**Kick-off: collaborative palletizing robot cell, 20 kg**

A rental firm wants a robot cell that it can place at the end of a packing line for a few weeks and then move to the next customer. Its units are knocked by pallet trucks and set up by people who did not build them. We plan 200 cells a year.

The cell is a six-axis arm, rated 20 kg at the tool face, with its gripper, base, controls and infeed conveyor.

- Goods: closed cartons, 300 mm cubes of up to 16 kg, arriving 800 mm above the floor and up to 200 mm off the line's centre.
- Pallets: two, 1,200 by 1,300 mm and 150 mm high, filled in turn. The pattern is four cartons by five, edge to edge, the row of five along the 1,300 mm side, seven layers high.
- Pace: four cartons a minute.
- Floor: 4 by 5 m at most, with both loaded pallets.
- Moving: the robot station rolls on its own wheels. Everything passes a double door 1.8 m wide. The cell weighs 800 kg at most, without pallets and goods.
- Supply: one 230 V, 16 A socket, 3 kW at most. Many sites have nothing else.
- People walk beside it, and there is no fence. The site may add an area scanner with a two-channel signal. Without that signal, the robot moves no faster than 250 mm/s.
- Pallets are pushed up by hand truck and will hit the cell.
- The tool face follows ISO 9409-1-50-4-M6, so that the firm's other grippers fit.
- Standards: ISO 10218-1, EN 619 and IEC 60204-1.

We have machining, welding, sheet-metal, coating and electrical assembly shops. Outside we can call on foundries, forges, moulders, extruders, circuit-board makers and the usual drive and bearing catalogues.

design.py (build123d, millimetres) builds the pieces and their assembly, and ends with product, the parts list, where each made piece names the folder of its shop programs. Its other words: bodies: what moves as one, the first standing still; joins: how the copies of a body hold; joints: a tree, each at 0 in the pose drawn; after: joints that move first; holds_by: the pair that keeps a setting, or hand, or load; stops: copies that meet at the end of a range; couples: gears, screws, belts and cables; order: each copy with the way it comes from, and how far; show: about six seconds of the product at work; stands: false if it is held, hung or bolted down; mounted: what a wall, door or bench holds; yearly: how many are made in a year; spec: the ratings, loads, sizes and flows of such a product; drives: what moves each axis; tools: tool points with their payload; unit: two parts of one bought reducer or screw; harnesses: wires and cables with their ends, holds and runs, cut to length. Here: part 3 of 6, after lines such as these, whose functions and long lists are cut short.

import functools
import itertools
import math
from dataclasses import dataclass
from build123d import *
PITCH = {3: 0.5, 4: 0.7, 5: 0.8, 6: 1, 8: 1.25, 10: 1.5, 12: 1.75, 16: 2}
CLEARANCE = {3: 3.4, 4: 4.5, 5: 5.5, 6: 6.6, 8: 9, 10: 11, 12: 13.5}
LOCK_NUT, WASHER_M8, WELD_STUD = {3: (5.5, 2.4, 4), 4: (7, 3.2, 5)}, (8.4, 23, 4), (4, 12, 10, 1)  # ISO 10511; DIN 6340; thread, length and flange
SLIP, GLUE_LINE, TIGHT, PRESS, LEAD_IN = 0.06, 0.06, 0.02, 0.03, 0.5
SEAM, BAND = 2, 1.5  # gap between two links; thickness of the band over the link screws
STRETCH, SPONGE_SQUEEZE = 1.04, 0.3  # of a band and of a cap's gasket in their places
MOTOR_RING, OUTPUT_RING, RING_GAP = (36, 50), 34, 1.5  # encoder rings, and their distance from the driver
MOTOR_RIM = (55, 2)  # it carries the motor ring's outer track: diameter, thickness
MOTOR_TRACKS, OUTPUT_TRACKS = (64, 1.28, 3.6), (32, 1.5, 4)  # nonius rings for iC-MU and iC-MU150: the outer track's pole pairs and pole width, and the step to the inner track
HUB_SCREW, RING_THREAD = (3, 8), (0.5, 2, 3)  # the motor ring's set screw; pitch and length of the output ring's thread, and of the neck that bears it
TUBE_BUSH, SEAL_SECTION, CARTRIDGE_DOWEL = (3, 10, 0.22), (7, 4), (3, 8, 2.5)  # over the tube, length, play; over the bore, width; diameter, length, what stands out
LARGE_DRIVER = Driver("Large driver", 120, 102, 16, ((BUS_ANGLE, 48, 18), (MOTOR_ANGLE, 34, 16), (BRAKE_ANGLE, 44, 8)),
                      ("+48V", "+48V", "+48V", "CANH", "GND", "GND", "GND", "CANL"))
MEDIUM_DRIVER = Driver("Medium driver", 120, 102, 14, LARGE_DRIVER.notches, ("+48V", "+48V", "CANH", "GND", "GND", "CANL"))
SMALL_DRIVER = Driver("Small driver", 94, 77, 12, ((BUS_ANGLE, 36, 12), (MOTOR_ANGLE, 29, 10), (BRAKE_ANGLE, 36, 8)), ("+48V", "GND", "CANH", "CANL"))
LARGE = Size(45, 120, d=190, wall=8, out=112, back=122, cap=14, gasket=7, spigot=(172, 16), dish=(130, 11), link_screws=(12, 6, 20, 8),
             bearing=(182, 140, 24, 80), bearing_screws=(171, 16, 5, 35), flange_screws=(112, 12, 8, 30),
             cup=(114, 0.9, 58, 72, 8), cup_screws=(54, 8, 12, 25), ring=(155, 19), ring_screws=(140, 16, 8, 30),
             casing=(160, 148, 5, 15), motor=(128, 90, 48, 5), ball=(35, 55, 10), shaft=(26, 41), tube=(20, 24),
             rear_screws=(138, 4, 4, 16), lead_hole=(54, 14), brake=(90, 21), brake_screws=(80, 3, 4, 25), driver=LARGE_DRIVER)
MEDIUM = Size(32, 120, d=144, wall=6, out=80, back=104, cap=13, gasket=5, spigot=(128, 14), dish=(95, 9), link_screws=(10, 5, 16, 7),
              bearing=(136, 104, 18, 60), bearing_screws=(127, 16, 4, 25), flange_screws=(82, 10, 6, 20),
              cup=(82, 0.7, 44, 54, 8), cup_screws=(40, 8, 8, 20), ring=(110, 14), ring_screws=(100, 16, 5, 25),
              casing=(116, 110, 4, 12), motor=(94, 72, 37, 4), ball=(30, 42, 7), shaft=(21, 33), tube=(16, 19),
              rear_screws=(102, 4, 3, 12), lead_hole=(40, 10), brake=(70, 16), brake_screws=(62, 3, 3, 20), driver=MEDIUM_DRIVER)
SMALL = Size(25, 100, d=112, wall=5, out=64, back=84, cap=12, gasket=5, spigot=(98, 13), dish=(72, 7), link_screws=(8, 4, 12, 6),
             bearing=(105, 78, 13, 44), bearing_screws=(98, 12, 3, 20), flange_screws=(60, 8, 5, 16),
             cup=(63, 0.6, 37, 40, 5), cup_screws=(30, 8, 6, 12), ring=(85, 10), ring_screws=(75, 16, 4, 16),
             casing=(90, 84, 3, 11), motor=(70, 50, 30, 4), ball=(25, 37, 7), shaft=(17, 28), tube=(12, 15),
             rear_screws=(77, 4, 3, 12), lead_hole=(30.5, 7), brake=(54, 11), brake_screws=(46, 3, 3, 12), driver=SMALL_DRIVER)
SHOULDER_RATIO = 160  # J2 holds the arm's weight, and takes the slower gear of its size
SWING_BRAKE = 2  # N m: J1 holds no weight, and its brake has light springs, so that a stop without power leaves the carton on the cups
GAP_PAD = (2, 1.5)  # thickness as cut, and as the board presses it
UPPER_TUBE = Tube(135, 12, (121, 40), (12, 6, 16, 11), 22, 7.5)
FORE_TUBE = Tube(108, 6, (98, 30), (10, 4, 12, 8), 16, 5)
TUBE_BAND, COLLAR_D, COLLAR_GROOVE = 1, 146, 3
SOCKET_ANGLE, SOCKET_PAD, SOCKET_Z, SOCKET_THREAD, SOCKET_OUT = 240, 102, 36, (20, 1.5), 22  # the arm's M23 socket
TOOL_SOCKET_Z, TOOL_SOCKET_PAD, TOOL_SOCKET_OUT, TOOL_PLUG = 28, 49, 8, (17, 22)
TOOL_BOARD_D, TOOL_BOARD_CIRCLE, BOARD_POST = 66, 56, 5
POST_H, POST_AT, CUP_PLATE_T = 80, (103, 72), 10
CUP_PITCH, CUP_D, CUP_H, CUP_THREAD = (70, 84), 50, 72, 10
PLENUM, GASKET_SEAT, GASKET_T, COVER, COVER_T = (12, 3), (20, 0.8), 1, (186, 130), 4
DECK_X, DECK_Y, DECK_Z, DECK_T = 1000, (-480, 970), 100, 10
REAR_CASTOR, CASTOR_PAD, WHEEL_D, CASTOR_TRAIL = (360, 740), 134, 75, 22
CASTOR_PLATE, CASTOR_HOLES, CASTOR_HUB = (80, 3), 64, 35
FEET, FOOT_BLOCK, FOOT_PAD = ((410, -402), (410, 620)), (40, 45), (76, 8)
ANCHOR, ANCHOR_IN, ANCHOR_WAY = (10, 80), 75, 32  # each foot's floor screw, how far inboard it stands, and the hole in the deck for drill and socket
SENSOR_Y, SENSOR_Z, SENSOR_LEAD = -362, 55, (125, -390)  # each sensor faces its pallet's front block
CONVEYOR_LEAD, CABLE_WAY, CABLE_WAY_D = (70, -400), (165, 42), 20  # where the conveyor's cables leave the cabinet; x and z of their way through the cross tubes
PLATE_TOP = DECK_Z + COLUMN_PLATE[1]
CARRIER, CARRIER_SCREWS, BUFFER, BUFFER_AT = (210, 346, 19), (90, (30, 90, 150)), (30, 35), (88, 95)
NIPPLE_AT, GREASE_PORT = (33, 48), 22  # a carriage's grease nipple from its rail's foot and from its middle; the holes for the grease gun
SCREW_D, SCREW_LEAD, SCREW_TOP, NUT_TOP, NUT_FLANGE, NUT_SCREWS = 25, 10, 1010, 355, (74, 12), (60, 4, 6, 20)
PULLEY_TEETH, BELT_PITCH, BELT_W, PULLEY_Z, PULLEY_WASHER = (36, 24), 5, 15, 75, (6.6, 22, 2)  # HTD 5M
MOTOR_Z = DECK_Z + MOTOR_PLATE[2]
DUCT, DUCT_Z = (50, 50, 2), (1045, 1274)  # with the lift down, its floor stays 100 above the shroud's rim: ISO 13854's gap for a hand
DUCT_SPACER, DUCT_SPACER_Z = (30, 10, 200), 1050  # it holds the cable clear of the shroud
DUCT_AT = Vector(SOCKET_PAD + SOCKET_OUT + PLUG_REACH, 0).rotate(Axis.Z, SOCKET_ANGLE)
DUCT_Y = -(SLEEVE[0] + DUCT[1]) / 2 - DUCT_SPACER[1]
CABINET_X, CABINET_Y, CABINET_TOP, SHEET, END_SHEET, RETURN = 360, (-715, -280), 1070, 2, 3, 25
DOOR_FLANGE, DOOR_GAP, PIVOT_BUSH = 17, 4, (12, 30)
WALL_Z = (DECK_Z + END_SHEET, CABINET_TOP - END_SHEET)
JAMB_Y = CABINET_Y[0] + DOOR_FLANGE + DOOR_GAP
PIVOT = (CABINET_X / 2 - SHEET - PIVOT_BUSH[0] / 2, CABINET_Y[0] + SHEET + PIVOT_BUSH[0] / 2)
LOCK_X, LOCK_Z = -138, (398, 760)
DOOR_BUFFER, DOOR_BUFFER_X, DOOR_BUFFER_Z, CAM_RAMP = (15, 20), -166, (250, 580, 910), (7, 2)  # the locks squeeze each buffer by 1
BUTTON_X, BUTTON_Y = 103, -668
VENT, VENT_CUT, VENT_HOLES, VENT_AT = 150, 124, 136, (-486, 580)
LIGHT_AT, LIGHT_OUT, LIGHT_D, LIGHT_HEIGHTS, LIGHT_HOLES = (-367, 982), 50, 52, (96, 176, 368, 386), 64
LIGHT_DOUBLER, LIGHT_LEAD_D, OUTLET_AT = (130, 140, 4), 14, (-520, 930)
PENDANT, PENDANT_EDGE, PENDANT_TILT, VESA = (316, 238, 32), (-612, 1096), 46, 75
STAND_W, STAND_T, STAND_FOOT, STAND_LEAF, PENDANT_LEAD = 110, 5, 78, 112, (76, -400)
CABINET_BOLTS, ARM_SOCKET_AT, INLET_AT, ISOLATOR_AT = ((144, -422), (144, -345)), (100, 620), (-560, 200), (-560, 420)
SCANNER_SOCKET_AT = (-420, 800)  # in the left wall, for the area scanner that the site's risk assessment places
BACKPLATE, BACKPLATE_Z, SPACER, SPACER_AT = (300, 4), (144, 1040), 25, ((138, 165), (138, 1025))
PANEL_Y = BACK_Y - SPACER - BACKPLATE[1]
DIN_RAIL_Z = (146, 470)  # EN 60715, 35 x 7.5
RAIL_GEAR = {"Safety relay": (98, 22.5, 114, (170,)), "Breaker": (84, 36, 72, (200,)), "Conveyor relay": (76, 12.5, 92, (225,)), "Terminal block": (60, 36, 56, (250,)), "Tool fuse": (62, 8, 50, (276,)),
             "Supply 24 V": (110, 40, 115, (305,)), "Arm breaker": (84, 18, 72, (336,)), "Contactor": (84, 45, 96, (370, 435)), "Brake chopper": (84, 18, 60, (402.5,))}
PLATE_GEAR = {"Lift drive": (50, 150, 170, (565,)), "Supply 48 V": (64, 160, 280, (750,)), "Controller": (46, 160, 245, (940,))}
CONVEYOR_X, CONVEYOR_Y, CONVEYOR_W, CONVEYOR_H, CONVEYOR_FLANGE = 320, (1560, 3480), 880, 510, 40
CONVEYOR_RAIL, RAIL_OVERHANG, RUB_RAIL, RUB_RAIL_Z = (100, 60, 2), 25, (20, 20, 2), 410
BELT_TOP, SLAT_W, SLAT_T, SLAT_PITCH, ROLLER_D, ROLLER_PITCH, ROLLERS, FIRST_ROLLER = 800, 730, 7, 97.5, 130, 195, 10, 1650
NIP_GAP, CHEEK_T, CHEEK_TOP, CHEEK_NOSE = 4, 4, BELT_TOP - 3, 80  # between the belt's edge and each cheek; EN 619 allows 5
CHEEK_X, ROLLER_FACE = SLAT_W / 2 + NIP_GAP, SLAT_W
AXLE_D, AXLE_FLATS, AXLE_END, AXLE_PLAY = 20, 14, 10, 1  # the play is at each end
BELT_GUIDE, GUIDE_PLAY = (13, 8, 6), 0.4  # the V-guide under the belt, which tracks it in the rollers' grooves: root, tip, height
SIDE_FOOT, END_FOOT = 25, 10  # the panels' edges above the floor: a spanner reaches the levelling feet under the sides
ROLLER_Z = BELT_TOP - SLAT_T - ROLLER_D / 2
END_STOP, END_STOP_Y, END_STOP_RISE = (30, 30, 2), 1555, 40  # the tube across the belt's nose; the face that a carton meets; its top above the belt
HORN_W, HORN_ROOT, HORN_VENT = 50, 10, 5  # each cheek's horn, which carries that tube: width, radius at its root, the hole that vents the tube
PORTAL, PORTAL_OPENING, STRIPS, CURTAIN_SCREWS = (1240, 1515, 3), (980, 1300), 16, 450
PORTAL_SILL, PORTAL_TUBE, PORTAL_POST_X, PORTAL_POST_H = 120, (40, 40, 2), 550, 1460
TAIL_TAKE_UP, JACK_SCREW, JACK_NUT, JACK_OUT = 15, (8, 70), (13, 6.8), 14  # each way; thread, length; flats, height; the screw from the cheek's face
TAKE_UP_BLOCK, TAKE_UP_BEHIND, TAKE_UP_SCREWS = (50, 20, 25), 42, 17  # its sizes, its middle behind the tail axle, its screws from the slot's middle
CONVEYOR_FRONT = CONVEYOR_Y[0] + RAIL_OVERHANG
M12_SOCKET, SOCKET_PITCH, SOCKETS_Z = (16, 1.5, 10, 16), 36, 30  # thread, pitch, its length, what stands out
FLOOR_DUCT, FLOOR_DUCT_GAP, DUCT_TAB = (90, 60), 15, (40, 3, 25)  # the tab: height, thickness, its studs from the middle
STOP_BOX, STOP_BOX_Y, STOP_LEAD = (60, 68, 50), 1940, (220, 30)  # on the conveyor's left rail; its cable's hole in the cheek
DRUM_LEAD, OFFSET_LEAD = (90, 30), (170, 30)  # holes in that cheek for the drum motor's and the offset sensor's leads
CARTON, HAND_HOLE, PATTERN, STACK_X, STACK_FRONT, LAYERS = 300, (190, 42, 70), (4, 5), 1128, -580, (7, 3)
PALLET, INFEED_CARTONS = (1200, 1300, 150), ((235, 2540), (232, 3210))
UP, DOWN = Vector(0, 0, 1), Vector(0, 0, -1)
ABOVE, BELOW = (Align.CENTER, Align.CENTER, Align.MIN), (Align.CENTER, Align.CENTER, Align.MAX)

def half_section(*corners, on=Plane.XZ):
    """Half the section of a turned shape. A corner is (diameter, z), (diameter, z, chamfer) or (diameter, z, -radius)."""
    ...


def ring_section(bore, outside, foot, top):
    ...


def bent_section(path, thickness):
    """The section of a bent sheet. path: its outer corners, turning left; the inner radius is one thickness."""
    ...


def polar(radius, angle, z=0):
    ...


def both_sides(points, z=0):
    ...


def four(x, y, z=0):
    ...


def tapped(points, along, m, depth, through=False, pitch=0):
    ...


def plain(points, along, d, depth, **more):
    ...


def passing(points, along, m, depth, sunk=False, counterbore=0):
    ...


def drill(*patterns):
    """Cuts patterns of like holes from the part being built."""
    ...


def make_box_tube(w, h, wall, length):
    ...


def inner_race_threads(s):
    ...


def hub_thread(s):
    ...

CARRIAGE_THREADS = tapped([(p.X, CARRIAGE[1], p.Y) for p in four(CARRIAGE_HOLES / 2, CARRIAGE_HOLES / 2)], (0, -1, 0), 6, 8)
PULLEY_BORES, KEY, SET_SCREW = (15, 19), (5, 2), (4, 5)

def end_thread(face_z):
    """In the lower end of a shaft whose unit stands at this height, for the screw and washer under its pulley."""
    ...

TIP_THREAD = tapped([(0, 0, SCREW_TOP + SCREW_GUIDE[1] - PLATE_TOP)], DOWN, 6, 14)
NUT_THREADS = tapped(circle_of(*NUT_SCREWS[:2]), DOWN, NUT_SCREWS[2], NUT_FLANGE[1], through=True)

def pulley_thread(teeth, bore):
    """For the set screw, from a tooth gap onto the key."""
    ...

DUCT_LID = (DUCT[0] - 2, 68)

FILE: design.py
def make_duct_spacer():
    with BuildPart() as spacer:
        Box(*DUCT_SPACER, align=ABOVE)
    return spacer.part


def make_duct_lid():
    with BuildPart() as lid:
        with BuildSketch():
            RectangleRounded(*DUCT_LID, 3)
            with Locations((0, (DUCT_AT.Y - DUCT_Y) * math.sqrt(2))):
                SlotOverall(34, 24, rotation=90, mode=Mode.SUBTRACT)
        extrude(amount=SHEET)
    return lid.part


def make_duct_floor():
    with BuildPart() as floor:
        with BuildSketch():
            RectangleRounded(DUCT[0] - 2, DUCT[1] - 2, 3)
            Circle(10, mode=Mode.SUBTRACT)
        extrude(amount=END_SHEET)
    return floor.part


# ================================================================ cabinet
WALL_H = WALL_Z[1] - WALL_Z[0]


def side_path(side):
    corners = [(side * (CABINET_X / 2 - RETURN), JAMB_Y), (side * CABINET_X / 2, JAMB_Y), (side * CABINET_X / 2, CABINET_Y[1]), (side * (CABINET_X / 2 - RETURN), CABINET_Y[1])]
    return corners[::side]


def on_wall(side, y, z):
    """A place on a side wall's outer face, in the wall's own heights: z points out, y up."""
    return Plane((side * CABINET_X / 2, y, z - WALL_Z[0]), x_dir=(0, side, 0), z_dir=(side, 0, 0)).location


VENT_POINTS, LIGHT_POINTS = four(VENT_HOLES / 2, VENT_HOLES / 2), [Vector(0, side * LIGHT_HOLES / 2) for side in (-1, 1)]
INLET, INLET_POINTS = (33, 26), both_sides([(21, 0)])  # IEC 60320 C20
ISOLATOR_BODY, ISOLATOR_PLATE, ISOLATOR_POINTS = (43, 55), (64, 4), four(24, 24)
LIGHT_SCREW_HOLES = [hole.moved(on_wall(1, *LIGHT_AT)) for hole in passing([p + DOWN * SHEET for p in LIGHT_POINTS], UP, 4, SHEET)]


def wall_holes(side, at, points, m):
    return [hole.moved(on_wall(side, *at)) for hole in passing(points, DOWN, m, SHEET)]


def make_right_wall():
    with BuildPart() as wall:
        extrude(bent_section(side_path(1), SHEET), WALL_H, dir=UP)
        with BuildSketch(Plane(on_wall(1, *VENT_AT))):
            RectangleRounded(VENT_CUT, VENT_CUT, 3)
        extrude(amount=-SHEET, mode=Mode.SUBTRACT)
        drill(wall_holes(1, VENT_AT, VENT_POINTS, 4), LIGHT_SCREW_HOLES, plain([on_wall(1, *LIGHT_AT).position], (-1, 0, 0), LIGHT_LEAD_D, SHEET))
    return wall.part


def make_light_doubler():
    """Spreads a knock on the tower light over the wall."""
    with BuildPart() as doubler:
        with BuildSketch():
            RectangleRounded(*LIGHT_DOUBLER[:2], 10)
            Circle(LIGHT_LEAD_D / 2, mode=Mode.SUBTRACT)
        extrude(amount=LIGHT_DOUBLER[2])
        drill(passing(LIGHT_POINTS, UP, 4, LIGHT_DOUBLER[2]))
    return doubler.part


def make_left_wall():
    with BuildPart() as wall:
        extrude(bent_section(side_path(-1), SHEET), WALL_H, dir=UP)
        with BuildSketch(Plane(on_wall(-1, *INLET_AT))):
            RectangleRounded(*INLET, 2)
        extrude(amount=-SHEET, mode=Mode.SUBTRACT)
        with BuildSketch(Plane(on_wall(-1, *OUTLET_AT))):
            RectangleRounded(VENT_CUT, VENT_CUT, 3)
        extrude(amount=-SHEET, mode=Mode.SUBTRACT)
        drill(wall_holes(-1, INLET_AT, INLET_POINTS, 3), wall_holes(-1, OUTLET_AT, VENT_POINTS, 4) + wall_holes(-1, ISOLATOR_AT, ISOLATOR_POINTS, 4),
              plain([on_wall(-1, *ISOLATOR_AT).position], (1, 0, 0), ISOLATOR_BODY[0] + 1, SHEET), plain([on_wall(-1, *SCANNER_SOCKET_AT).position], (1, 0, 0), M12_SOCKET[0] + 0.4, SHEET))
    return wall.part


BACK_WALL = Plane((0, CABINET_Y[1] - SHEET, 0), x_dir=(1, 0, 0), z_dir=(0, -1, 0)).location  # z points into the cabinet, y up
PANEL = Plane((0, PANEL_Y, 0), x_dir=(1, 0, 0), z_dir=(0, -1, 0)).location
LIFT_LEADS = (Vector(-138, 128), Vector(-113, 128))  # grommets for the lift's motor and encoder
EARTH_STUD, EARTH_WASHER_T, EARTH_LUG_T = Vector(-90, 175), 0.5, 0.8


def make_back_wall():
    with BuildPart() as wall:
        with BuildSketch():
            with Locations((0, sum(WALL_Z) / 2)):
                Rectangle(CABINET_X - 6 * SHEET, WALL_H)
            with Locations(ARM_SOCKET_AT):
                Circle(SOCKET_THREAD[0] / 2 + 0.2, mode=Mode.SUBTRACT)
            with Locations(*LIFT_LEADS):
                Circle(8, mode=Mode.SUBTRACT)
        extrude(amount=SHEET)
        drill(passing(both_sides(SPACER_AT), UP, 6, SHEET))
    return wall.part


PIVOT_HOLE = plain([(*PIVOT, END_SHEET)], DOWN, 6 - PRESS, END_SHEET, ream=True)
FLOOR_HOLES = passing(both_sides(CABINET_BOLTS, END_SHEET), DOWN, 8, END_SHEET)


def make_cabinet_end(*patterns):
    with BuildPart() as end:
        with BuildSketch():
            with Locations((0, sum(CABINET_Y) / 2)):
                RectangleRounded(CABINET_X, CABINET_Y[1] - CABINET_Y[0], 2 * SHEET)
        extrude(amount=END_SHEET)
        drill(PIVOT_HOLE, *patterns)
    return end.part

def make_cabinet_roof():
    return make_cabinet_end(passing(STAND_POINTS, UP, 5, END_SHEET), plain(both_sides([(BUTTON_X, BUTTON_Y)]), UP, 16.2, END_SHEET), plain([PENDANT_LEAD], UP, 16, END_SHEET))


def make_cabinet_floor():
    return make_cabinet_end(FLOOR_HOLES, plain([SENSOR_LEAD], UP, 16, END_SHEET), plain([CONVEYOR_LEAD], UP, CABLE_WAY_D, END_SHEET))


DOOR_PATH = [(-CABINET_X / 2, CABINET_Y[0] + DOOR_FLANGE), (-CABINET_X / 2, CABINET_Y[0]), (CABINET_X / 2, CABINET_Y[0]), (CABINET_X / 2, CABINET_Y[0] + DOOR_FLANGE)]
DOOR_Z = WALL_Z[0] + SHEET


def make_door():
    with BuildPart() as door:
        extrude(bent_section(DOOR_PATH, SHEET), WALL_H - 2 * SHEET, dir=UP)
        drill(plain([(LOCK_X, CABINET_Y[0], z - DOOR_Z) for z in LOCK_Z], (0, 1, 0), 22.4, SHEET))
    return door.part


PIVOT_BUSH_HOLE = plain([(0, 0, PIVOT_BUSH[1])], DOWN, 6.2, PIVOT_BUSH[1])


def make_pivot_bush():
    with BuildPart() as bush:
        Cylinder(PIVOT_BUSH[0] / 2, PIVOT_BUSH[1], align=ABOVE)
        drill(PIVOT_BUSH_HOLE)
    return bush.part


LOCK_GRIP = DOOR_FLANGE + DOOR_GAP + SHEET  # from the door's face to the back of the jamb


def make_lock_body():
    with BuildPart() as lock:
        revolve(half_section((12.1, 0.1 - LOCK_GRIP), (22, 0.1 - LOCK_GRIP), (22, 0), (32, 0), (32, 6, 2), (18.1, 6), (18.1, -2), (12.1, -2)))
    return lock.part


def make_lock_spindle():
    with BuildPart() as spindle:
        revolve(half_section((0, -LOCK_GRIP), (12, -LOCK_GRIP), (12, -2), (18, -2), (18, 1), (0, 1)))
        Box(8, 8, LOCK_GRIP + 3, align=BELOW)
        Box(8, 8, 6, align=ABOVE)
        drill(tapped([(0, 0, -LOCK_GRIP - 3)], UP, 5, 10))
    return spindle.part


def make_lock_cam():
    with BuildPart() as cam:
        with BuildSketch(Plane.XY.offset(-LOCK_GRIP)):
            with Locations((-12, 0)):
                SlotOverall(44, 19)
            Rectangle(8.05, 8.05, mode=Mode.SUBTRACT)
        extrude(amount=-3)
        with BuildSketch(Plane((-12, 0, -LOCK_GRIP), x_dir=(0, 1, 0), z_dir=(1, 0, 0))):  # the ramps that draw the door shut
            Polygon((9.5 - CAM_RAMP[0], 0), (9.5, -CAM_RAMP[1]), (9.5, 0), align=None)
            mirror(about=Plane.YZ)
        extrude(amount=-22, mode=Mode.SUBTRACT)
    return cam.part


def make_panel_button():
    with BuildPart() as button:
        revolve(half_section((0, -32), (16, -32), (16, 0), (22, 0), (22, 5, 1.5), (15, 5), (15, 9, -1.5), (0, 9)))
    return button.part


def make_isolator():
    with BuildPart() as isolator:
        with BuildSketch():
            RectangleRounded(ISOLATOR_PLATE[0], ISOLATOR_PLATE[0], 6)
        extrude(amount=ISOLATOR_PLATE[1])
        revolve(ring_section(0, ISOLATOR_BODY[0], -ISOLATOR_BODY[1], 16))
        Box(10, 48, 32, align=ABOVE)
        drill(passing(ISOLATOR_POINTS, UP, 4, ISOLATOR_PLATE[1]))
    return isolator.part


def make_mains_inlet():
    with BuildPart() as inlet:
        with BuildSketch():
            RectangleRounded(53, 34, 4)
        extrude(amount=3)
        with BuildSketch():
            RectangleRounded(INLET[0] - 0.6, INLET[1] - 0.6, 2)
        extrude(amount=-24)
        with Locations((0, 0, 3)):
            Box(29, 21, 20, align=BELOW, mode=Mode.SUBTRACT)
        drill(passing(INLET_POINTS, UP, 3, 3))
    return inlet.part


VENT_SCREW_HOLES = passing([p + UP * 7 for p in VENT_POINTS], DOWN, 4, 7, counterbore=4)


def make_outlet_filter():
    with BuildPart() as grille:
        with BuildSketch():
            RectangleRounded(VENT, VENT, 5)
            with GridLocations(0, 12, 1, 10):
                Rectangle(VENT_CUT - 8, 7, mode=Mode.SUBTRACT)
        extrude(amount=7)
        drill(VENT_SCREW_HOLES)
    return grille.part


def make_filter_fan():
    grille = make_outlet_filter()
    with BuildPart() as fan:
        add(grille)
        with BuildSketch():
            RectangleRounded(VENT_CUT - 1, VENT_CUT - 1, 3)
            Circle(VENT_CUT / 2 - 5, mode=Mode.SUBTRACT)
            Circle(22)
            with PolarLocations(40, 5, 90):
                Rectangle(40, 14)
        extrude(amount=-38)
    return fan.part


def make_light_bracket():
    """The tower light's wall plate, knuckle, pole and base; z points out of the wall, y up."""
    pole, base = LIGHT_HEIGHTS[:2]
    with BuildPart() as bracket:
        with BuildSketch():
            SlotOverall(LIGHT_HOLES + 22, 50, rotation=90)
        extrude(amount=6)
        revolve(half_section((0, 0), (38, 0), (38, LIGHT_OUT + 22, -10), (0, LIGHT_OUT + 22)))
        upright = Plane((0, 0, LIGHT_OUT), x_dir=(1, 0, 0), z_dir=(0, 0, 1))
        revolve(half_section((0, 0), (24, 0), (24, pole - 14), (LIGHT_D, pole, -6), (LIGHT_D, base), (0, base), on=upright), Axis((0, 0, LIGHT_OUT), (0, 1, 0)))
        drill(tapped(LIGHT_POINTS, UP, 4, 6, through=True))
    return bracket.part


def make_light_lens():
    with BuildPart() as lens:
        revolve(half_section((0, LIGHT_HEIGHTS[1]), (LIGHT_D - 2, LIGHT_HEIGHTS[1]), (LIGHT_D - 2, LIGHT_HEIGHTS[2]), (0, LIGHT_HEIGHTS[2])))
    return lens.part


def make_light_cap():
    with BuildPart() as cap:
        revolve(half_section((0, LIGHT_HEIGHTS[2]), (LIGHT_D + 4, LIGHT_HEIGHTS[2]), (LIGHT_D + 4, LIGHT_HEIGHTS[3], -4), (0, LIGHT_HEIGHTS[3])))
    return cap.part


PENDANT_FACE = Pos(0, *PENDANT_EDGE) * Rot(PENDANT_TILT, 0, 0) * Pos(0, PENDANT[1] / 2, 0)
SCREEN, SCREEN_Y, KEYPAD, KEYPAD_AT, STOP_BUTTON_X, MODE_SWITCH_X = (256, 150), 16, (240, 30), (18, -92), 66, 20
PENDANT_HUMP, PENDANT_GRIP, VESA_Y = (190, 130, 26), (50, 90, 48), 34
SCREEN_ROOM = 1.2  # round the glass
GRIP_AT, ENABLING_BAR = (PENDANT[0] / 2 - 8 - PENDANT_GRIP[0] / 2, VESA_Y + 10), (18, 60, 6)  # the bar lies under the fingers, behind the left grip
GRIP_HOLLOW = (44, 22, 4)  # in each grip's outer side: length, width, depth
PENDANT_BACK = -PENDANT[2] - PENDANT_HUMP[2]
VESA_POINTS = [p + Vector(0, VESA_Y, PENDANT_BACK) for p in four(VESA / 2, VESA / 2)]  # VESA 75


def make_pendant():
    width, height, thick = PENDANT
    with BuildPart() as pendant:
        with BuildSketch():
            RectangleRounded(width, height, 16)
        extrude(amount=-thick)
        fillet(pendant.edges().filter_by(Axis.Z, reverse=True), 6)
        with BuildSketch(Plane.XY.offset(-thick)):
            with Locations((0, VESA_Y)):
                RectangleRounded(*PENDANT_HUMP[:2], 14)
        extrude(amount=-PENDANT_HUMP[2])
        with BuildSketch(Plane.XY.offset(-thick)):
            with Locations(*both_sides([GRIP_AT])):
                RectangleRounded(*PENDANT_GRIP[:2], 16)
        extrude(amount=-PENDANT_GRIP[2])
        fillet([edge for face in pendant.faces().group_by(Axis.Z)[0] for edge in face.edges()], 10)
        for side in (-1, 1):
            with BuildSketch(Plane((side * (GRIP_AT[0] + PENDANT_GRIP[0] / 2), GRIP_AT[1], -thick - GRIP_HOLLOW[1]), x_dir=(0, 1, 0), z_dir=(side, 0, 0))):
                SlotOverall(*GRIP_HOLLOW[:2])
            extrude(amount=-GRIP_HOLLOW[2], mode=Mode.SUBTRACT)
        with BuildSketch():
            with Locations((0, SCREEN_Y)):
                Rectangle(SCREEN[0] + 2 * SCREEN_ROOM, SCREEN[1] + 2 * SCREEN_ROOM)
            with Locations(KEYPAD_AT):
                Rectangle(*KEYPAD)
        extrude(amount=-2, mode=Mode.SUBTRACT)
        drill(tapped(VESA_POINTS, UP, 4, 10))
    return pendant.part


def make_pendant_screen():
    with BuildPart() as screen:
        Box(*SCREEN, 1.5, align=ABOVE)
    return screen.part


def make_pendant_keys():
    with BuildPart() as keys:
        Box(*KEYPAD, 1.5, align=ABOVE)
        with Locations((-42, 0), (-10, 0)):
            Cylinder(10, 3, align=ABOVE)
    return keys.part


def make_stop_button():
    """Its head stands clear of the pendant's edge, where a palm strikes it."""
    with BuildPart() as button:
        revolve(half_section((0, 0), (20, 0), (20, 22), (36, 22), (36, 34, -6), (0, 34)))
    return button.part


def make_enabling_switch():
    """Three positions, ISO 10218-1: in teach mode the drives run only while it is held half way."""
    with BuildPart() as bar:
        with BuildSketch():
            RectangleRounded(*ENABLING_BAR[:2], 6)
        extrude(amount=-ENABLING_BAR[2])
        fillet(bar.faces().sort_by(Axis.Z)[0].edges(), 2)
    return bar.part


def make_mode_switch():
    with BuildPart() as switch:
        revolve(half_section((0, 0), (22, 0), (22, 20, 1.5), (0, 20)))
        with BuildSketch(Plane.XY.offset(20)):
            SlotOverall(18, 5)
        extrude(amount=10)
    return switch.part


STAND = Plane((-STAND_W / 2, 0, 0), x_dir=(0, 1, 0), z_dir=(1, 0, 0)).location  # its section lies in y and z
STAND_KNEE, STAND_TIP = ((PENDANT_FACE * Pos(0, VESA_Y - 6 + side * STAND_LEAF / 2, PENDANT_BACK)).position for side in (-1, 1))
STAND_PATH = [(STAND_TIP.Y, STAND_TIP.Z), (STAND_KNEE.Y, STAND_KNEE.Z), (STAND_KNEE.Y, CABINET_TOP), (STAND_KNEE.Y + STAND_FOOT, CABINET_TOP)]
STAND_POINTS = [Vector(0, STAND_KNEE.Y + STAND_FOOT / 2 + 6) + p for p in four(STAND_W / 2 - 12, 18)]
STAND_THREADS = [hole.moved(STAND.inverse()) for hole in tapped([p + UP * CABINET_TOP for p in STAND_POINTS], UP, 5, STAND_T, through=True)]
STAND_LEAF_HOLES = [hole.moved(PENDANT_FACE) for hole in passing([p + DOWN * STAND_T for p in VESA_POINTS], UP, 4, STAND_T)]


def make_pendant_stand():
    with BuildPart() as stand:
        extrude(bent_section(STAND_PATH, STAND_T), STAND_W, dir=UP)
        drill([hole.moved(STAND.inverse()) for hole in STAND_LEAF_HOLES], STAND_THREADS)
    return stand.part


def gear_points(name):
    """The screws through the two ears of a unit on the backplate, about its middle."""
    return [Vector(0, side * (PLATE_GEAR[name][1] / 2 + 7)) for side in (-1, 1)]


DIN_POINTS = [Vector(0, DIN_RAIL_Z[0] + 6), Vector(0, DIN_RAIL_Z[1] - 6)]
BACKPLATE_THREADS = tapped([p + UP * BACKPLATE[1] for p in [*DIN_POINTS, EARTH_STUD, *(q + Vector(0, gear[3][0]) for name, gear in PLATE_GEAR.items() for q in gear_points(name))]],
                           DOWN, 4, BACKPLATE[1], through=True)


def make_backplate():
    with BuildPart() as plate:
        with BuildSketch():
            with Locations((0, sum(BACKPLATE_Z) / 2)):
                RectangleRounded(BACKPLATE[0], BACKPLATE_Z[1] - BACKPLATE_Z[0], 5)
            with Locations(ARM_SOCKET_AT):
                Circle(20, mode=Mode.SUBTRACT)
        extrude(amount=BACKPLATE[1])
        drill(passing(both_sides(SPACER_AT), UP, 6, BACKPLATE[1]), BACKPLATE_THREADS)
    return plate.part


def make_din_rail():
    with BuildPart() as rail:
        with BuildSketch(Plane.XZ.offset(-DIN_RAIL_Z[1])):
            Polygon((0, 0), (13.5, 0), (13.5, 6.5), (17.5, 6.5), (17.5, 7.5), (12.5, 7.5), (12.5, 1), (0, 1), align=None)
            mirror(about=Plane.YZ)
        extrude(amount=DIN_RAIL_Z[1] - DIN_RAIL_Z[0])
        drill(passing(DIN_POINTS, UP, 4, 1))
    return rail.part


def make_rail_gear(name):
    """A unit whose clip grips the rail's lips."""
    width, height, depth, _ = RAIL_GEAR[name]
    with BuildPart() as unit:
        with BuildSketch(Plane.XZ):
            Polygon((0, 7.5), (17.5, 7.5), (17.5, 6.5), (15, 6.5), (15, 3), (width / 2, 3), (width / 2, depth - 12), (22, depth - 12), (22, depth), (0, depth), align=None)
            mirror(about=Plane.YZ)
        extrude(amount=height / 2, both=True)
    return unit.part


def make_plate_gear(name):
    width, height, depth, _ = PLATE_GEAR[name]
    with BuildPart() as unit:
        Box(width, height, depth, align=ABOVE)
        Box(width, height + 26, 2, align=ABOVE)
        with Locations((0, 0, depth)):
            with GridLocations(0, 12, 1, 10):
                Box(width - 16, 5, 4, mode=Mode.SUBTRACT)
        drill(passing(gear_points(name), UP, 4, 2))
    return unit.part


def make_tie_mount():
    with BuildPart() as mount:
        Box(20, 20, 1.5, align=ABOVE)
        Box(8, 10, 5, align=ABOVE)
        with Locations((0, 0, 1.5)):
            Box(8, 5.5, 2, align=ABOVE, mode=Mode.SUBTRACT)
    return mount.part


# ================================================================ conveyor, pallets and cartons
CONVEYOR_LENGTH = CONVEYOR_Y[1] - CONVEYOR_Y[0]
CONVEYOR_PATH = [(-CONVEYOR_FLANGE, SIDE_FOOT), (0, SIDE_FOOT), (0, CONVEYOR_H), (-CONVEYOR_FLANGE, CONVEYOR_H)]
RAIL_X = CONVEYOR_W / 2 + RAIL_OVERHANG - CONVEYOR_RAIL[0] / 2
CROSS_RAIL_LENGTH = 2 * RAIL_X - CONVEYOR_RAIL[0]
PANEL_LENGTH = CONVEYOR_LENGTH - RAIL_OVERHANG - 2 * SHEET
CHEEK_Z = CONVEYOR_H + CONVEYOR_RAIL[1]
ROLLER_YS = [FIRST_ROLLER + k * ROLLER_PITCH for k in range(ROLLERS)]
CORNER_FOOT = SHEET + FOOT_BLOCK[0] / 2  # a foot's block is welded into each corner of the panels
CONVEYOR_FEET = both_sides([(CONVEYOR_W / 2 - CORNER_FOOT, y) for y in (CONVEYOR_FRONT + CORNER_FOOT, CONVEYOR_Y[1] - CORNER_FOOT)])
SPINDLE_HOLES = plain([(-CORNER_FOOT, SIDE_FOOT, z) for z in (FOOT_BLOCK[0] / 2, PANEL_LENGTH - FOOT_BLOCK[0] / 2)], (0, 1, 0), 18, SHEET)


def make_conveyor_side():
    with BuildPart() as side:
        extrude(bent_section(CONVEYOR_PATH, SHEET), PANEL_LENGTH, dir=UP)
        drill(SPINDLE_HOLES)
    return side.part


def make_conveyor_end():
    with BuildPart() as end:
        with Locations((0, END_FOOT)):
            Box(CONVEYOR_W, CONVEYOR_H - END_FOOT, SHEET, align=(Align.CENTER, Align.MIN, Align.MIN))
    return end.part


SOCKET_HOLES = plain([Vector(CABLE_WAY[0] - CONVEYOR_X, SOCKETS_Z) + p for p in both_sides([(SOCKET_PITCH / 2, 0)], SHEET)], DOWN, M12_SOCKET[0] + 0.4, SHEET)


def make_conveyor_front():
    blank = make_conveyor_end()
    with BuildPart() as front:
        add(blank)
        drill(SOCKET_HOLES)
    return front.part


FLOOR_DUCT_PATH = [(FLOOR_DUCT[0] / 2, 0), (FLOOR_DUCT[0] / 2, FLOOR_DUCT[1]), (-FLOOR_DUCT[0] / 2, FLOOR_DUCT[1]), (-FLOOR_DUCT[0] / 2, 0)]
DUCT_TAB_POINTS = both_sides([(DUCT_TAB[2], 0.6 * DUCT_TAB[0])])


def make_floor_duct():
    """It covers the cables and their plugs between the station and the conveyor."""
    with BuildPart() as duct:
        extrude(bent_section(FLOOR_DUCT_PATH, SHEET), CONVEYOR_FRONT - WELD_STUD[3] - DECK_Y[1] - FLOOR_DUCT_GAP, dir=UP)
    return duct.part


def make_floor_duct_tab():
    """Its slots follow the conveyor as that is levelled."""
    with BuildPart() as tab:
        with BuildSketch():
            Rectangle(FLOOR_DUCT[0] - 4 * SHEET, DUCT_TAB[0], align=(Align.CENTER, Align.MIN))
            with Locations(*DUCT_TAB_POINTS):
                SlotCenterToCenter(2 * END_FOOT, CLEARANCE[4], rotation=90, mode=Mode.SUBTRACT)
        extrude(amount=DUCT_TAB[1])
    return tab.part


def make_conveyor_rail():
    return make_box_tube(*CONVEYOR_RAIL, CONVEYOR_LENGTH)


def make_conveyor_cross_rail():
    return make_box_tube(*CONVEYOR_RAIL, CROSS_RAIL_LENGTH)


def make_rubbing_rail():
    return make_box_tube(*RUB_RAIL, PANEL_LENGTH)


def make_front_rubbing_rail():
    return make_box_tube(*RUB_RAIL, CONVEYOR_W)


def make_end_stop():
    """It squares each carton at the pick place, and holds it there if the belt runs on. The carton sensors look up between it and the belt."""
    return make_box_tube(*END_STOP, 2 * CHEEK_X)


END_STOP_AT = Vector(END_STOP_Y - END_STOP[0] / 2 - CONVEYOR_Y[0], BELT_TOP + END_STOP_RISE - END_STOP[1] / 2 - CHEEK_Z)
AXLE_POINTS = [Vector(y - CONVEYOR_Y[0], ROLLER_Z - CHEEK_Z) for y in ROLLER_YS]
TAKE_UP_THREADS = tapped([AXLE_POINTS[-1] + Vector(TAKE_UP_BEHIND, side * TAKE_UP_SCREWS) for side in (-1, 1)], UP, 6, CHEEK_T, through=True)
OFFSET_SENSOR, OFFSET_BEAM, OFFSET_SENSOR_POINTS = (32, 60, 20), 18, both_sides([(10, -18)])  # its middle is level with the belt's face
OFFSET_SENSOR_AT = Vector(OFFSET_LEAD[0], BELT_TOP - CHEEK_Z)
OFFSET_SENSOR_THREADS = tapped([OFFSET_SENSOR_AT + p for p in OFFSET_SENSOR_POINTS], UP, 4, CHEEK_T, through=True)


def make_roller_cheek():
    """It shuts the side of the belt's loop, so that no finger reaches a nip. Each axle's flats lie in a slot, which the roller's own end face closes.
    The idlers drop in from above; the belt draws the drum to the end of its slot, and the tail roller against its jack screws.
    The horn over its nose carries the end stop and closes that tube's end; the drum slides in below."""
    slot, openings, root = AXLE_FLATS + 0.3, [180, *[90] * (ROLLERS - 2), 0], (END_STOP_AT + AXLE_POINTS[0]) / 2
    with BuildPart() as cheek:
        with BuildSketch() as outline:
            Rectangle(CONVEYOR_LENGTH, CHEEK_TOP - CHEEK_Z, align=(Align.MIN, Align.MIN))
            fillet(outline.vertices().group_by(Axis.Y)[-1].sort_by(Axis.X)[0], CHEEK_NOSE)
            SlotCenterPoint(root, END_STOP_AT, HORN_W)
            fillet(outline.vertices().sort_by_distance(root)[:2], HORN_ROOT)
            with Locations(END_STOP_AT):
                Circle(HORN_VENT / 2, mode=Mode.SUBTRACT)
            for axle, opening in zip(AXLE_POINTS, openings):
                middle = axle + Vector(0, 0 if opening == 90 else (slot - AXLE_FLATS) / 2)
                with Locations(middle - polar(AXLE_D / 2 + (0 if opening else TAIL_TAKE_UP), opening)):
                    Rectangle(ROLLER_D, slot, rotation=opening, align=(Align.MIN, Align.CENTER), mode=Mode.SUBTRACT)
        extrude(amount=CHEEK_T)
        drill(TAKE_UP_THREADS)
    return cheek.part


def make_left_cheek():
    blank = make_roller_cheek()
    with BuildPart() as cheek:
        add(blank)
        drill(plain([STOP_LEAD, DRUM_LEAD, OFFSET_LEAD], UP, 10, CHEEK_T), OFFSET_SENSOR_THREADS)
    return cheek.part


TAKE_UP_HOLES = [passing(both_sides([(TAKE_UP_SCREWS, 0)], TAKE_UP_BLOCK[2]), DOWN, 6, TAKE_UP_BLOCK[2]),
                 passing([(0, TAKE_UP_BLOCK[1] / 2, JACK_OUT)], (0, -1, 0), JACK_SCREW[0], TAKE_UP_BLOCK[1])]


def make_take_up_block():
    """It bridges the tail roller's slot outside the cheek. The jack screw's head bears on its back, where a socket fits, and a nut locks the screw against its front."""
    with BuildPart() as block:
        Box(*TAKE_UP_BLOCK, align=ABOVE)
        drill(*TAKE_UP_HOLES)
    return block.part


AXLE_SHOULDER, JACK_X = CHEEK_X - AXLE_PLAY, CHEEK_X + CHEEK_T + JACK_OUT
JACK_THREADS = tapped([(0, AXLE_D / 2, side * JACK_X) for side in (-1, 1)], (0, -1, 0), JACK_SCREW[0], AXLE_D, through=True)


def make_roller_axle(core_d, tip=AXLE_SHOULDER + AXLE_END):
    """With the bearings' inner rings; in the drum motor, core_d is the motor and its gear."""
    half = ROLLER_FACE / 2
    end = [(core_d, half - 44), (AXLE_D, half - 44), (AXLE_D, half - 19), (40, half - 19), (40, half - 7), (AXLE_D, half - 7), (AXLE_D, tip), (0, tip)]
    with BuildPart() as axle:
        revolve(half_section(*[(d, -z) for d, z in reversed(end)], *end))
        with Locations(*[p for side in (-1, 1) for p in both_sides([((AXLE_FLATS + AXLE_D) / 2, 0)], side * (AXLE_SHOULDER + tip) / 2)]):
            Box(AXLE_D, AXLE_D, tip - AXLE_SHOULDER, mode=Mode.SUBTRACT)
    return axle.part


def make_tail_axle():
    blank = make_roller_axle(22, JACK_X + AXLE_END)
    with BuildPart() as axle:
        add(blank)
        drill(JACK_THREADS)
    return axle.part


DRUM_GLAND = (14, 30)  # the elbow that leads the drum motor's cable down from the end of its axle: width, length
GLAND_X = AXLE_SHOULDER + AXLE_END + DRUM_GLAND[0] / 2


def make_drum_axle():
    blank, (width, length) = make_roller_axle(100), DRUM_GLAND
    with BuildPart() as axle:
        add(blank)
        with Locations(Plane((0, 0, -GLAND_X), z_dir=(1, 0, 0))):
            Box(width, width, width)
            Cylinder(width / 2 - 1, length, align=ABOVE)
    return axle.part


OFFSET_SENSOR_HOLES = passing([p + DOWN * OFFSET_SENSOR[2] for p in OFFSET_SENSOR_POINTS], UP, 4, OFFSET_SENSOR[2])


def make_offset_sensor():
    """It looks across the belt and measures the side of the carton that lies on the end stop. The arm takes the offset from it."""
    with BuildPart() as sensor:
        with BuildSketch():
            RectangleRounded(*OFFSET_SENSOR[:2], 3)
        extrude(amount=-OFFSET_SENSOR[2])
        drill(OFFSET_SENSOR_HOLES, plain([(0, OFFSET_BEAM)], DOWN, 14, 1))
    return sensor.part


STOP_BOX_EAR = 5
STOP_BOX_POINTS = [Vector(0, side * (STOP_BOX[1] / 2 + 9)) for side in (-1, 1)]


def make_stop_box():
    with BuildPart() as box:
        with BuildSketch():
            RectangleRounded(*STOP_BOX[:2], 6)
        extrude(amount=STOP_BOX[2])
        with BuildSketch():
            SlotCenterPoint((0, 0), STOP_BOX_POINTS[1], 16)
        extrude(amount=STOP_BOX_EAR)
        drill(passing(STOP_BOX_POINTS, UP, 4, STOP_BOX_EAR))
    return box.part


CARTON_SENSOR, CARTON_SENSOR_EARS, CARTON_SENSOR_POINTS = (22, 20, 14), (48, 5), both_sides([(17, 0)])


def make_carton_sensor():
    """Two look up past the belt's nose, and stop the belt when a carton stands anywhere across it."""
    with BuildPart() as sensor:
        Box(*CARTON_SENSOR, align=ABOVE)
        with BuildSketch():
            SlotOverall(CARTON_SENSOR_EARS[0], 14)
        extrude(amount=CARTON_SENSOR_EARS[1])
        drill(passing(CARTON_SENSOR_POINTS, UP, 4, CARTON_SENSOR_EARS[1]), plain([(0, -4, CARTON_SENSOR[2])], DOWN, 9, 1))
    return sensor.part


def make_roller_shell():
    half, (root, tip, height) = ROLLER_FACE / 2, BELT_GUIDE
    floor = ROLLER_D - 2 * height - 1
    end = [(floor, tip / 2 + GUIDE_PLAY), (ROLLER_D, root / 2 + GUIDE_PLAY), (ROLLER_D, half), (AXLE_D + 1, half), (AXLE_D + 1, half - 6.9), (40.1, half - 6.9), (40.1, half - 19),
           (50, half - 19), (50, half - 4), (ROLLER_D - 5, half - 4), (ROLLER_D - 5, root), (floor - 5, tip)]
    with BuildPart() as shell:
        revolve(half_section(*end, *[(d, -z) for d, z in reversed(end)]))
    return shell.part


def make_slat_belt():
    span, (root, tip, height) = ROLLER_YS[-1] - ROLLER_YS[0], BELT_GUIDE
    with BuildPart() as guide:
        with BuildSketch(Plane.YZ):
            SlotCenterToCenter(span, ROLLER_D + 2)
            SlotCenterToCenter(span, ROLLER_D - 2 * height, mode=Mode.SUBTRACT)
        extrude(amount=root / 2)
        flank = guide.faces().sort_by(Axis.X)[-1]
        chamfer(flank.inner_wires()[0].edges(), height, (root - tip) / 2, reference=flank)
        mirror(about=Plane.YZ)
    with BuildPart() as belt:
        with BuildSketch(Plane.YZ):
            SlotCenterToCenter(span, ROLLER_D + 2 * SLAT_T)
            SlotCenterToCenter(span, ROLLER_D, mode=Mode.SUBTRACT)
            with GridLocations(SLAT_PITCH, ROLLER_D + 2 * SLAT_T, round(span / SLAT_PITCH), 2):
                Rectangle(4, SLAT_T, mode=Mode.SUBTRACT)
        extrude(amount=SLAT_W / 2, both=True)
        add(guide.part)
    return belt.part


CURTAIN_POINTS = [Vector(k * CURTAIN_SCREWS, PORTAL_OPENING[1] + 22) for k in (-1, 0, 1)]
PORTAL_THREADS = tapped(CURTAIN_POINTS, UP, 4, PORTAL[2], through=True)


def make_portal():
    """Its sill lies against the conveyor's last cross rail."""
    with BuildPart() as portal:
        with BuildSketch():
            Rectangle(*PORTAL[:2], align=(Align.CENTER, Align.MIN))
            Rectangle(*PORTAL_OPENING, align=(Align.CENTER, Align.MIN), mode=Mode.SUBTRACT)
            with Locations((0, CHEEK_Z)):
                Rectangle(PORTAL_OPENING[0], PORTAL_SILL, align=(Align.CENTER, Align.MAX))
        extrude(amount=PORTAL[2])
        drill(PORTAL_THREADS)
    return portal.part


def make_portal_post():
    return make_box_tube(*PORTAL_TUBE, PORTAL_POST_H)


def make_portal_beam():
    return make_box_tube(*PORTAL_TUBE, 2 * PORTAL_POST_X - PORTAL_TUBE[0])


def make_strip_curtain():
    pitch, top = PORTAL_OPENING[0] / STRIPS, PORTAL_OPENING[1] + 40
    with BuildPart() as curtain:
        with BuildSketch():
            with Locations((0, top)):
                with GridLocations(pitch, 0, STRIPS, 1):
                    Rectangle(pitch - 4, top - BELT_TOP - 10, align=(Align.CENTER, Align.MAX))
        extrude(amount=-2)
        with Locations((0, top, 0)):
            Box(PORTAL_OPENING[0], 36, 8, align=(Align.CENTER, Align.MAX, Align.MAX))
        drill(passing(CURTAIN_POINTS, DOWN, 4, 8))
    return curtain.part


def make_cartons(across, deep):
    """Cartons that stand edge to edge, each in the front row with a hand hole in its front."""
    with BuildPart() as cartons:
        Box(across * CARTON, deep * CARTON, CARTON, align=ABOVE)
        chamfer(cartons.edges(), 2)
        for count, length, plane in ((across, deep * CARTON, Plane.YZ), (deep, across * CARTON, Plane.XZ)):
            for k in range(1, count):
                with BuildSketch(plane.offset((k - count / 2) * CARTON)):
                    with Locations((0, CARTON / 2)):
                        Rectangle(length, CARTON)
                        Rectangle(length - 8, CARTON - 8, mode=Mode.SUBTRACT)
                extrude(amount=1.5, both=True, mode=Mode.SUBTRACT)
        with BuildSketch(Plane.XZ.offset(deep * CARTON / 2)):
            with Locations((0, 0.6 * CARTON)):
                with GridLocations(CARTON, 0, across, 1):
                    SlotOverall(*HAND_HOLE[:2])
        extrude(amount=-HAND_HOLE[2], mode=Mode.SUBTRACT)
    return cartons.part


def make_pallet():
    width, length, height = PALLET
    board, block = 22, 140
    with BuildPart() as pallet:
        with GridLocations((width - block) / 4, 0, 5, 1):
            Box(block, length, board, align=ABOVE)
        with GridLocations((width - block) / 4, (length - block) / 2, 5, 3):
            Box(block, block, height - board, align=ABOVE)
        with Locations((0, 0, height - board)):
            with GridLocations(0, (length - block) / 2, 1, 3):
                Box(width, block, board, align=BELOW)
            with GridLocations((width - block) / 6, 0, 7, 1):
                Box(block, length, board, align=ABOVE)
    return pallet.part


# ================================================================ parts list
PIECES = {}
WHITE, DARK, GREY = "#eceef0 paint", "#3c3d40 paint", "#8b8d91 paint"
CAST, ALUMINIUM, STEEL, SHEET_STEEL = "aluminium A356", "aluminium 6061-T6", "mild steel S235", "steel DC01"


def made(material, finish, *names):
    for name in names:
        PIECES[name] = {"folder": name.lower().replace(" ", "_").replace("-", "_"), "material": material, "finish": finish}


def bought(name, what, finish, material, grams, threads=(), **more):
    PIECES[name] = {"bought": what, "finish": finish, "material": material, "grams": grams, **({"threads": list(threads)} if threads else {}), **more}


def female(holes):
    return [{"male": False, "d": hole.tap, "pitch": hole.pitch, "from": hole.at, "to": hole.at + hole.along * hole.tap_depth} for hole in holes]


def on_axis(male, d, start, end, pitch=0):
    return [{"male": male, "d": d, "pitch": pitch or PITCH[d], "from": (0, 0, start), "to": (0, 0, end)}]


def gear_code(s, ratio):
    return f"{s.gear}" if ratio == s.ratio else f"{s.gear} R{ratio}"


def nonius(tracks):
    pairs, pole, _ = tracks
    return f"bonded NdFeB, nonius tracks of {pairs} and {pairs - 1} pole pairs, poles {pole} wide"


def screw(kind, m, length):
    name = f"{kind} screw M{m}x{length}"
    PIECES[name] = {"bought": {"Cap": "ISO4762", "Sunk": "ISO10642", "Button": "ISO7380", "Set": "ISO4026", "Hexagon": "ISO4017"}[kind] + f" M{m}x{length}"}
    return name


made(CAST, WHITE, "Foot", "Base housing", "Shoulder housing", "Elbow housing", "Forearm elbow", "Forearm housing", "Wrist housing")
made(ALUMINIUM, WHITE, "Upper arm tube", "Forearm tube")
made(ALUMINIUM, "aluminium", "Tool flange", "Extension end", "Extension tube", "Gripper lid", "Cup plate", "Plenum cover", "Carrier", "Brake stand", "Heat bridge")
made("aluminium 5052-H32", "aluminium", "Gripper skirt")
made("foam", "dark grey plastic", "Upper arm cable guide", "Forearm cable guide")
made("rubber NBR", "black rubber", "Plenum gasket")
made("FR4", "green plastic", LARGE_DRIVER.name, MEDIUM_DRIVER.name, SMALL_DRIVER.name, "Tool board", "Gripper board")
made(STEEL, DARK, "Deck", "Side tube", "Cross tube", "Castor pad", "Foot block", "Pallet stop", "Column plate", "Mast flange", "Mast", "Sleeve", "Top plate", "Duct",
     "Conveyor rail", "Conveyor cross rail", "Rubbing rail", "Front rubbing rail", "Roller cheek", "Left roller cheek", "Portal", "Portal post", "Portal beam", "Pivot bush",
     "Motor plate", "Jack lug", "Duct spacer", "Light doubler", "Pendant stand")
made(STEEL, "zinc steel", "Lift stop", "Push flange", "Push tube", "Push plug", "Take-up block")
made(STEEL, "#66686c paint", "Leg")
made(SHEET_STEEL, DARK, "Shroud half", "Duct lid", "Duct floor", "Right wall", "Left wall", "Back wall", "Cabinet roof", "Cabinet floor", "Door", "Conveyor end", "Conveyor front",
     "Shroud strap", "Floor duct", "Floor duct tab")
made(SHEET_STEEL, GREY, "Conveyor side")
made("galvanised steel DX51D", "zinc steel", "Backplate")
made("brass C360", "brass", "Screw guide")

# For each size: motor, brake, ball bearing; grams of outer race, inner race, cup, toothed ring, cam, stator, rotor, brake, one ball bearing
CATALOGUE = {LARGE: ("1800 W 7.2 N m", "8 N m", "6907", (1750, 2500, 350, 1200, 850, 1850, 920, 700, 75)),
             MEDIUM: ("900 W 3.6 N m", "4 N m", "6806", (700, 1000, 160, 430, 320, 680, 450, 320, 26)),
             SMALL: ("400 W 1.25 N m", "1.2 N m", "6805", (330, 400, 75, 190, 130, 330, 170, 110, 22))}

for s, (motor, brake, ball, grams) in CATALOGUE.items():
    n = s.gear
    made(ALUMINIUM, "aluminium", f"Motor casing {n}", f"Rear flange {n}", f"Output flange {n}", f"Cable tube {n}")
    made("alloy steel 42CrMo4", "blackened steel", f"Rotor shaft {n}")
    made(ALUMINIUM, "#dcdee1 paint", f"Cap {n}")
    made("foam", "#f08a3c plastic", f"Cap gasket {n}")
    made("acetal (POM)", "#9a9ca0 plastic", f"Gap ring {n}")
    roller = f"crossed roller bearing {s.bearing[0]} x {s.bearing[2]}, sealed, with mounting holes"
    motor = f"frameless brushless motor {s.motor[0]} x {s.motor[2]}, 48 V {motor}"
    ball = f"ball bearing {ball}-2RS, " + " x ".join(map(str, s.ball))
    bought(f"Outer race {n}", roller, "steel", "bearing steel 100Cr6", grams[0])
    bought(f"Inner race {n}", roller, "steel", "bearing steel 100Cr6", grams[1], female(sum(inner_race_threads(s), [])))
    for ratio in (s.ratio, SHOULDER_RATIO) if s is LARGE else (s.ratio,):
        gear, code = f"strain wave reducer, cup set size {n}, {ratio}:1", gear_code(s, ratio)
        bought(f"Flexspline {code}", gear, "steel", "alloy steel 42CrMo4", grams[2])
        bought(f"Circular spline {code}", gear, "blackened steel", "ductile iron", grams[3])
        bought(f"Wave generator {code}", gear, "steel", "steel C45", grams[4])
    bought(f"Stator {n}", motor, "copper", "electrical steel M270-35A", grams[5])
    bought(f"Rotor {n}", motor, "steel", "steel C45", grams[6])
    bought(f"Brake {n}", f"spring-applied brake 48 V 8 W, {brake}", "blackened steel", "steel C45", grams[7])
    bought(f"Brake disc {n}", f"spring-applied brake 48 V 8 W, {brake}", "steel", "steel C45", grams[7] // 12)
    bought(f"Bearing outer ring {n}", ball, "steel", "bearing steel 100Cr6", round(0.7 * grams[8]))
    bought(f"Bearing inner ring {n}", ball, "steel", "bearing steel 100Cr6", round(0.3 * grams[8]))
    for name, bore in (("Shaft seal", s.ball[0]), ("Tube seal", s.tube[1])):
        bought(f"{name} {n}", f"lip seal {bore} x {bore + SEAL_SECTION[0]} x {SEAL_SECTION[1]}", "black rubber", "rubber NBR", 3)
    bought(f"Tube bush {n}", f"dry-running plain bush {s.tube[1]} x {s.tube[1] + TUBE_BUSH[0]} x {TUBE_BUSH[1]}, filled PTFE on bronze, 5 m/s", "bronze", "phosphor bronze", 8)
    bought(f"Wave spring {n}", f"wave washer for a {s.ball[1]} mm bearing, strip 0.5, free height 2", "steel", "spring steel", 2)
    bought(f"Motor encoder {n}", f"magnetic encoder ring {MOTOR_RIM[0]}, {nonius(MOTOR_TRACKS)}, on a set-screw hub of {s.shaft_end}", "dark grey plastic", "stainless steel 430", 86, female(hub_thread(s)))
    bought(f"Output encoder {n}", f"absolute magnetic encoder ring {OUTPUT_RING}, {nonius(OUTPUT_TRACKS)}, on a threaded hub M{s.tube_neck} x {RING_THREAD[0]}", "dark grey plastic", "stainless steel 430", 20,
           on_axis(False, s.tube_neck, s.tube_top - RING_THREAD[1], s.tube_top, RING_THREAD[0]))
    bought(f"Standoff {n}", f"hexagon standoff M3 x {s.board_foot - s.rear_top:g}", "brass", "brass C360", 4, on_axis(True, 3, 0, -5) + on_axis(False, 3, s.board_foot - s.rear_top, s.board_foot - s.rear_top - 4))
    bought(f"Joint band {n}", f"flat rubber band {s.neck / STRETCH:.0f} x {BAND}", "#eceef0 plastic", "silicone", round(s.d / 14))
    bought(f"Cable bush {n}", f"split cable bush for a bore of {s.tube[0]}", "black rubber", "rubber EPDM", 1)
    bought(f"Driver grommet {n}", f"split grommet for a hole of {s.driver.bore}, joint size {n}", "black rubber", "rubber EPDM", 1)
for name, finish, grams in (("Brake", "blackened steel", 700), ("Brake disc", "steel", 58)):
    bought(f"{name} {LARGE.gear} light", f"spring-applied brake 48 V 8 W, with light springs for {SWING_BRAKE} N m", finish, "steel C45", grams)
bought("Gap pad", f"thermal gap pad, 5 W/m K, {GAP_PAD[0]} thick, insulating, tacky on one side, cut to shape", "#8fa3b8 plastic", "silicone", 6)
bought("Shoulder collar", f"rubber collar {COLLAR_D} x {UPPER_TUBE.band}", "#b9bbbf plastic", "silicone", 70)
bought("Upper arm band", f"flat rubber band {UPPER_TUBE.d / STRETCH:.0f} x {TUBE_BAND}", "#eceef0 plastic", "silicone", 11)
bought("Forearm band", f"flat rubber band {FORE_TUBE.d / STRETCH:.0f} x {TUBE_BAND}", "#eceef0 plastic", "silicone", 6)
bought("Arm socket", "M23 panel socket, 6 poles, 28 A, its earth pin bonded to the shell", "nickel", "zinc", 70, on_axis(True, SOCKET_THREAD[0], 0, -14, SOCKET_THREAD[1]) + on_axis(True, 23, SOCKET_OUT - 12, SOCKET_OUT, 1))
bought("Arm plug", "M23 angled plug, 6 poles, 28 A", "black plastic", "zinc", 140, on_axis(False, 23, -10, 0, 1))
bought("Tool socket", "M8 panel socket, 8 poles, 1.5 A", "brass", "brass C360", 6, on_axis(True, 8, 0, -5, 1) + on_axis(True, 8, 2, TOOL_SOCKET_OUT, 1))
bought("Tool plug", "M8 angled plug, 8 poles, 1.5 A", "black plastic", "PA6", 9, on_axis(False, 8, -5, 0, 1))
bought("Board post", f"hexagon standoff M3 x {BOARD_POST}", "brass", "brass C360", 1, on_axis(True, 3, 0, -5) + on_axis(False, 3, BOARD_POST, BOARD_POST - 4))
bought("Camera", "2D code and position camera, 24 V 3 W, RS-485", "#dcdee1 paint", "aluminium 6061-T6", 110)
bought("Extension grommet", "grommet for a hole of 10", "black rubber", "rubber EPDM", 1)
bought("Gripper grommet", "split edge bush for a hole of 16", "black rubber", "rubber EPDM", 1)
bought("Vacuum pump", "brushless twin-head diaphragm vacuum pump 48 V 60 W, -80 kPa, 60 l/min, with check valve and a membrane filter on its intake", "dark grey plastic", "aluminium A380", 850)
bought("Hose fitting", "push-in fitting M6 for hose 6", "brass", "brass C360", 8, on_axis(True, 6, 0, -COVER_T))
bought("Release valve", "2/2 solenoid vent valve, normally shut, 24 V 2 W", "black plastic", "brass C360", 45, on_axis(True, 6, 0, -COVER_T))
bought("Vacuum switch", "vacuum switch 24 V, set to -50 kPa", "blue plastic", "brass C360", 20, on_axis(True, 6, 0, -COVER_T))
bought("Suction cup", f"bellows suction cup {CUP_D} on an M{CUP_THREAD} x 1 stem with a sealing face", "black rubber", "silicone", 45, on_axis(True, CUP_THREAD, 0, CUP_PLATE_T - PLENUM[1], 1))
bought("Gripper post", f"hexagon spacer M5 x {POST_H}", "aluminium", ALUMINIUM, 17, on_axis(False, 5, 0, POST_H))
CASTOR, GUIDE, BALL_SCREW = f"heavy-duty swivel castor {WHEEL_D}, 300 kg, plate {CASTOR_PLATE[0]}", "linear guide HGR25 with HGH25CA carriages", f"ball screw {SCREW_D} x {SCREW_LEAD} with flanged nut"
SERVO, FIXED_BEARING, LOCK = "AC servo motor 230 V 750 W 2.4 N m, with brake and absolute encoder", "flanged ball screw support bearing, bore 20, with its lock nut", "quarter-turn cabinet lock, square 8"
SAFETY_BRAKE = "spring-applied brake 24 V 10 W, 5 N m"
TOWER, TEACH = "LED tower light, green, 24 V 2 W, with wall bracket", "teach pendant 11.6 inch, 24 V 12 W, with mode switch, two-channel stop button and two-channel three-position enabling switch"
DRUM, IDLER = f"drum motor {ROLLER_D} x {ROLLER_FACE} with a guide groove, 230 V 120 W, 0.3 m/s, with brake", f"conveyor roller {ROLLER_D} x {ROLLER_FACE} with ball bearings and a guide groove"
TAIL, STOP_UNIT = f"take-up roller {ROLLER_D} x {ROLLER_FACE} with ball bearings and a guide groove", "emergency stop button in its box, 24 V, two break contacts, M12 socket"
bought("Castor fork", CASTOR, "zinc steel", STEEL, 640)
bought("Castor wheel", CASTOR, "#6c6e72 plastic", "PA6", 170)
bought("Levelling foot", "bolt-down levelling foot M16 x 65 with a locking patch on its thread", "zinc steel", STEEL, 570, on_axis(True, 16, 18, 82))
bought("Floor anchor", "concrete screw {} x {} with a flanged hexagon head".format(*ANCHOR), "zinc steel", STEEL, 24, hosted=True)
bought("Pallet sensor", "diffuse photoelectric sensor M18, 24 V", "nickel", "brass C360", 60, on_axis(True, 18, 0, -62, 1))
bought("Sensor nut", "lock nut M18 x 1", "nickel", "brass C360", 7, on_axis(False, 18, 0, 4, 1))
bought("Guide rail", GUIDE, "steel", "bearing steel 100Cr6", 3400)
for name in ("Carriage", "Left-hand carriage"):
    bought(name, GUIDE, "steel", "bearing steel 100Cr6", 510, female(CARRIAGE_THREADS))
bought("Ball screw", BALL_SCREW, "steel", "steel C45", 3340, female(end_thread(PLATE_TOP) + TIP_THREAD))
bought("Ball nut", BALL_SCREW, "steel", "steel C45", 850, female(NUT_THREADS))
bought("Screw support", FIXED_BEARING, "blackened steel", "steel C45", 850)
bought("Support race", FIXED_BEARING, "steel", "bearing steel 100Cr6", 200)
bought("Lift motor", SERVO, "black paint", "aluminium 6063-T6", 2700)
bought("Lift motor shaft", SERVO, "steel", "steel C45", 1100, female(end_thread(MOTOR_Z)))
bought("Screw pulley", f"toothed pulley HTD 5M, {PULLEY_TEETH[0]} teeth, keyed", "aluminium", ALUMINIUM, 125, female(pulley_thread(PULLEY_TEETH[0], PULLEY_BORES[0])))
bought("Motor pulley", f"toothed pulley HTD 5M, {PULLEY_TEETH[1]} teeth, keyed", "aluminium", ALUMINIUM, 45, female(pulley_thread(PULLEY_TEETH[1], PULLEY_BORES[1])))
bought("Lift belt", f"toothed belt HTD 615-5M-{BELT_W}", "black rubber", "rubber CR", 36)
bought("Washer M8", "hardened clamping washer DIN 6340, M8", "blackened steel", "steel C45", 10)
bought("Screw brake", SAFETY_BRAKE, "blackened steel", "steel C45", 550)
bought("Screw brake disc", SAFETY_BRAKE, "steel", "steel C45", 50)
bought("Pulley washer", "large washer DIN 440, M6", "zinc steel", STEEL, 5)
bought("Lift buffer", "polyurethane buffer {} x {}, 95 Shore A, with a stud M8".format(*BUFFER), "black rubber", "rubber PU", 45, on_axis(True, 8, 0, -12))
bought("Port plug", f"blind grommet for a hole of {GREASE_PORT}", "black rubber", "rubber EPDM", 4)
bought("Brake grommet", "strain-relief bush for a hole of 16 in 20 mm plate", "black rubber", "rubber EPDM", 5)
bought("Duct grommet", "split strain-relief grommet for a hole of 20", "black rubber", "rubber EPDM", 4)
bought("Cabinet grommet", "strain-relief grommet for a hole of 16 in 2 mm sheet", "black rubber", "rubber EPDM", 2)
bought("Plate grommet", "strain-relief grommet for a hole of 16 in 3 mm sheet", "black rubber", "rubber EPDM", 2)
bought("Socket nut", "lock nut M20 x 1.5", "nickel", "brass C360", 8, on_axis(False, SOCKET_THREAD[0], 0, 4, SOCKET_THREAD[1]))
bought("Lock body", LOCK, "chrome", "zinc", 55, on_axis(True, 22, 0, -20, 1.5))
bought("Lock spindle", LOCK, "chrome", "zinc", 22, on_axis(False, 5, -LOCK_GRIP - 3, 7 - LOCK_GRIP))
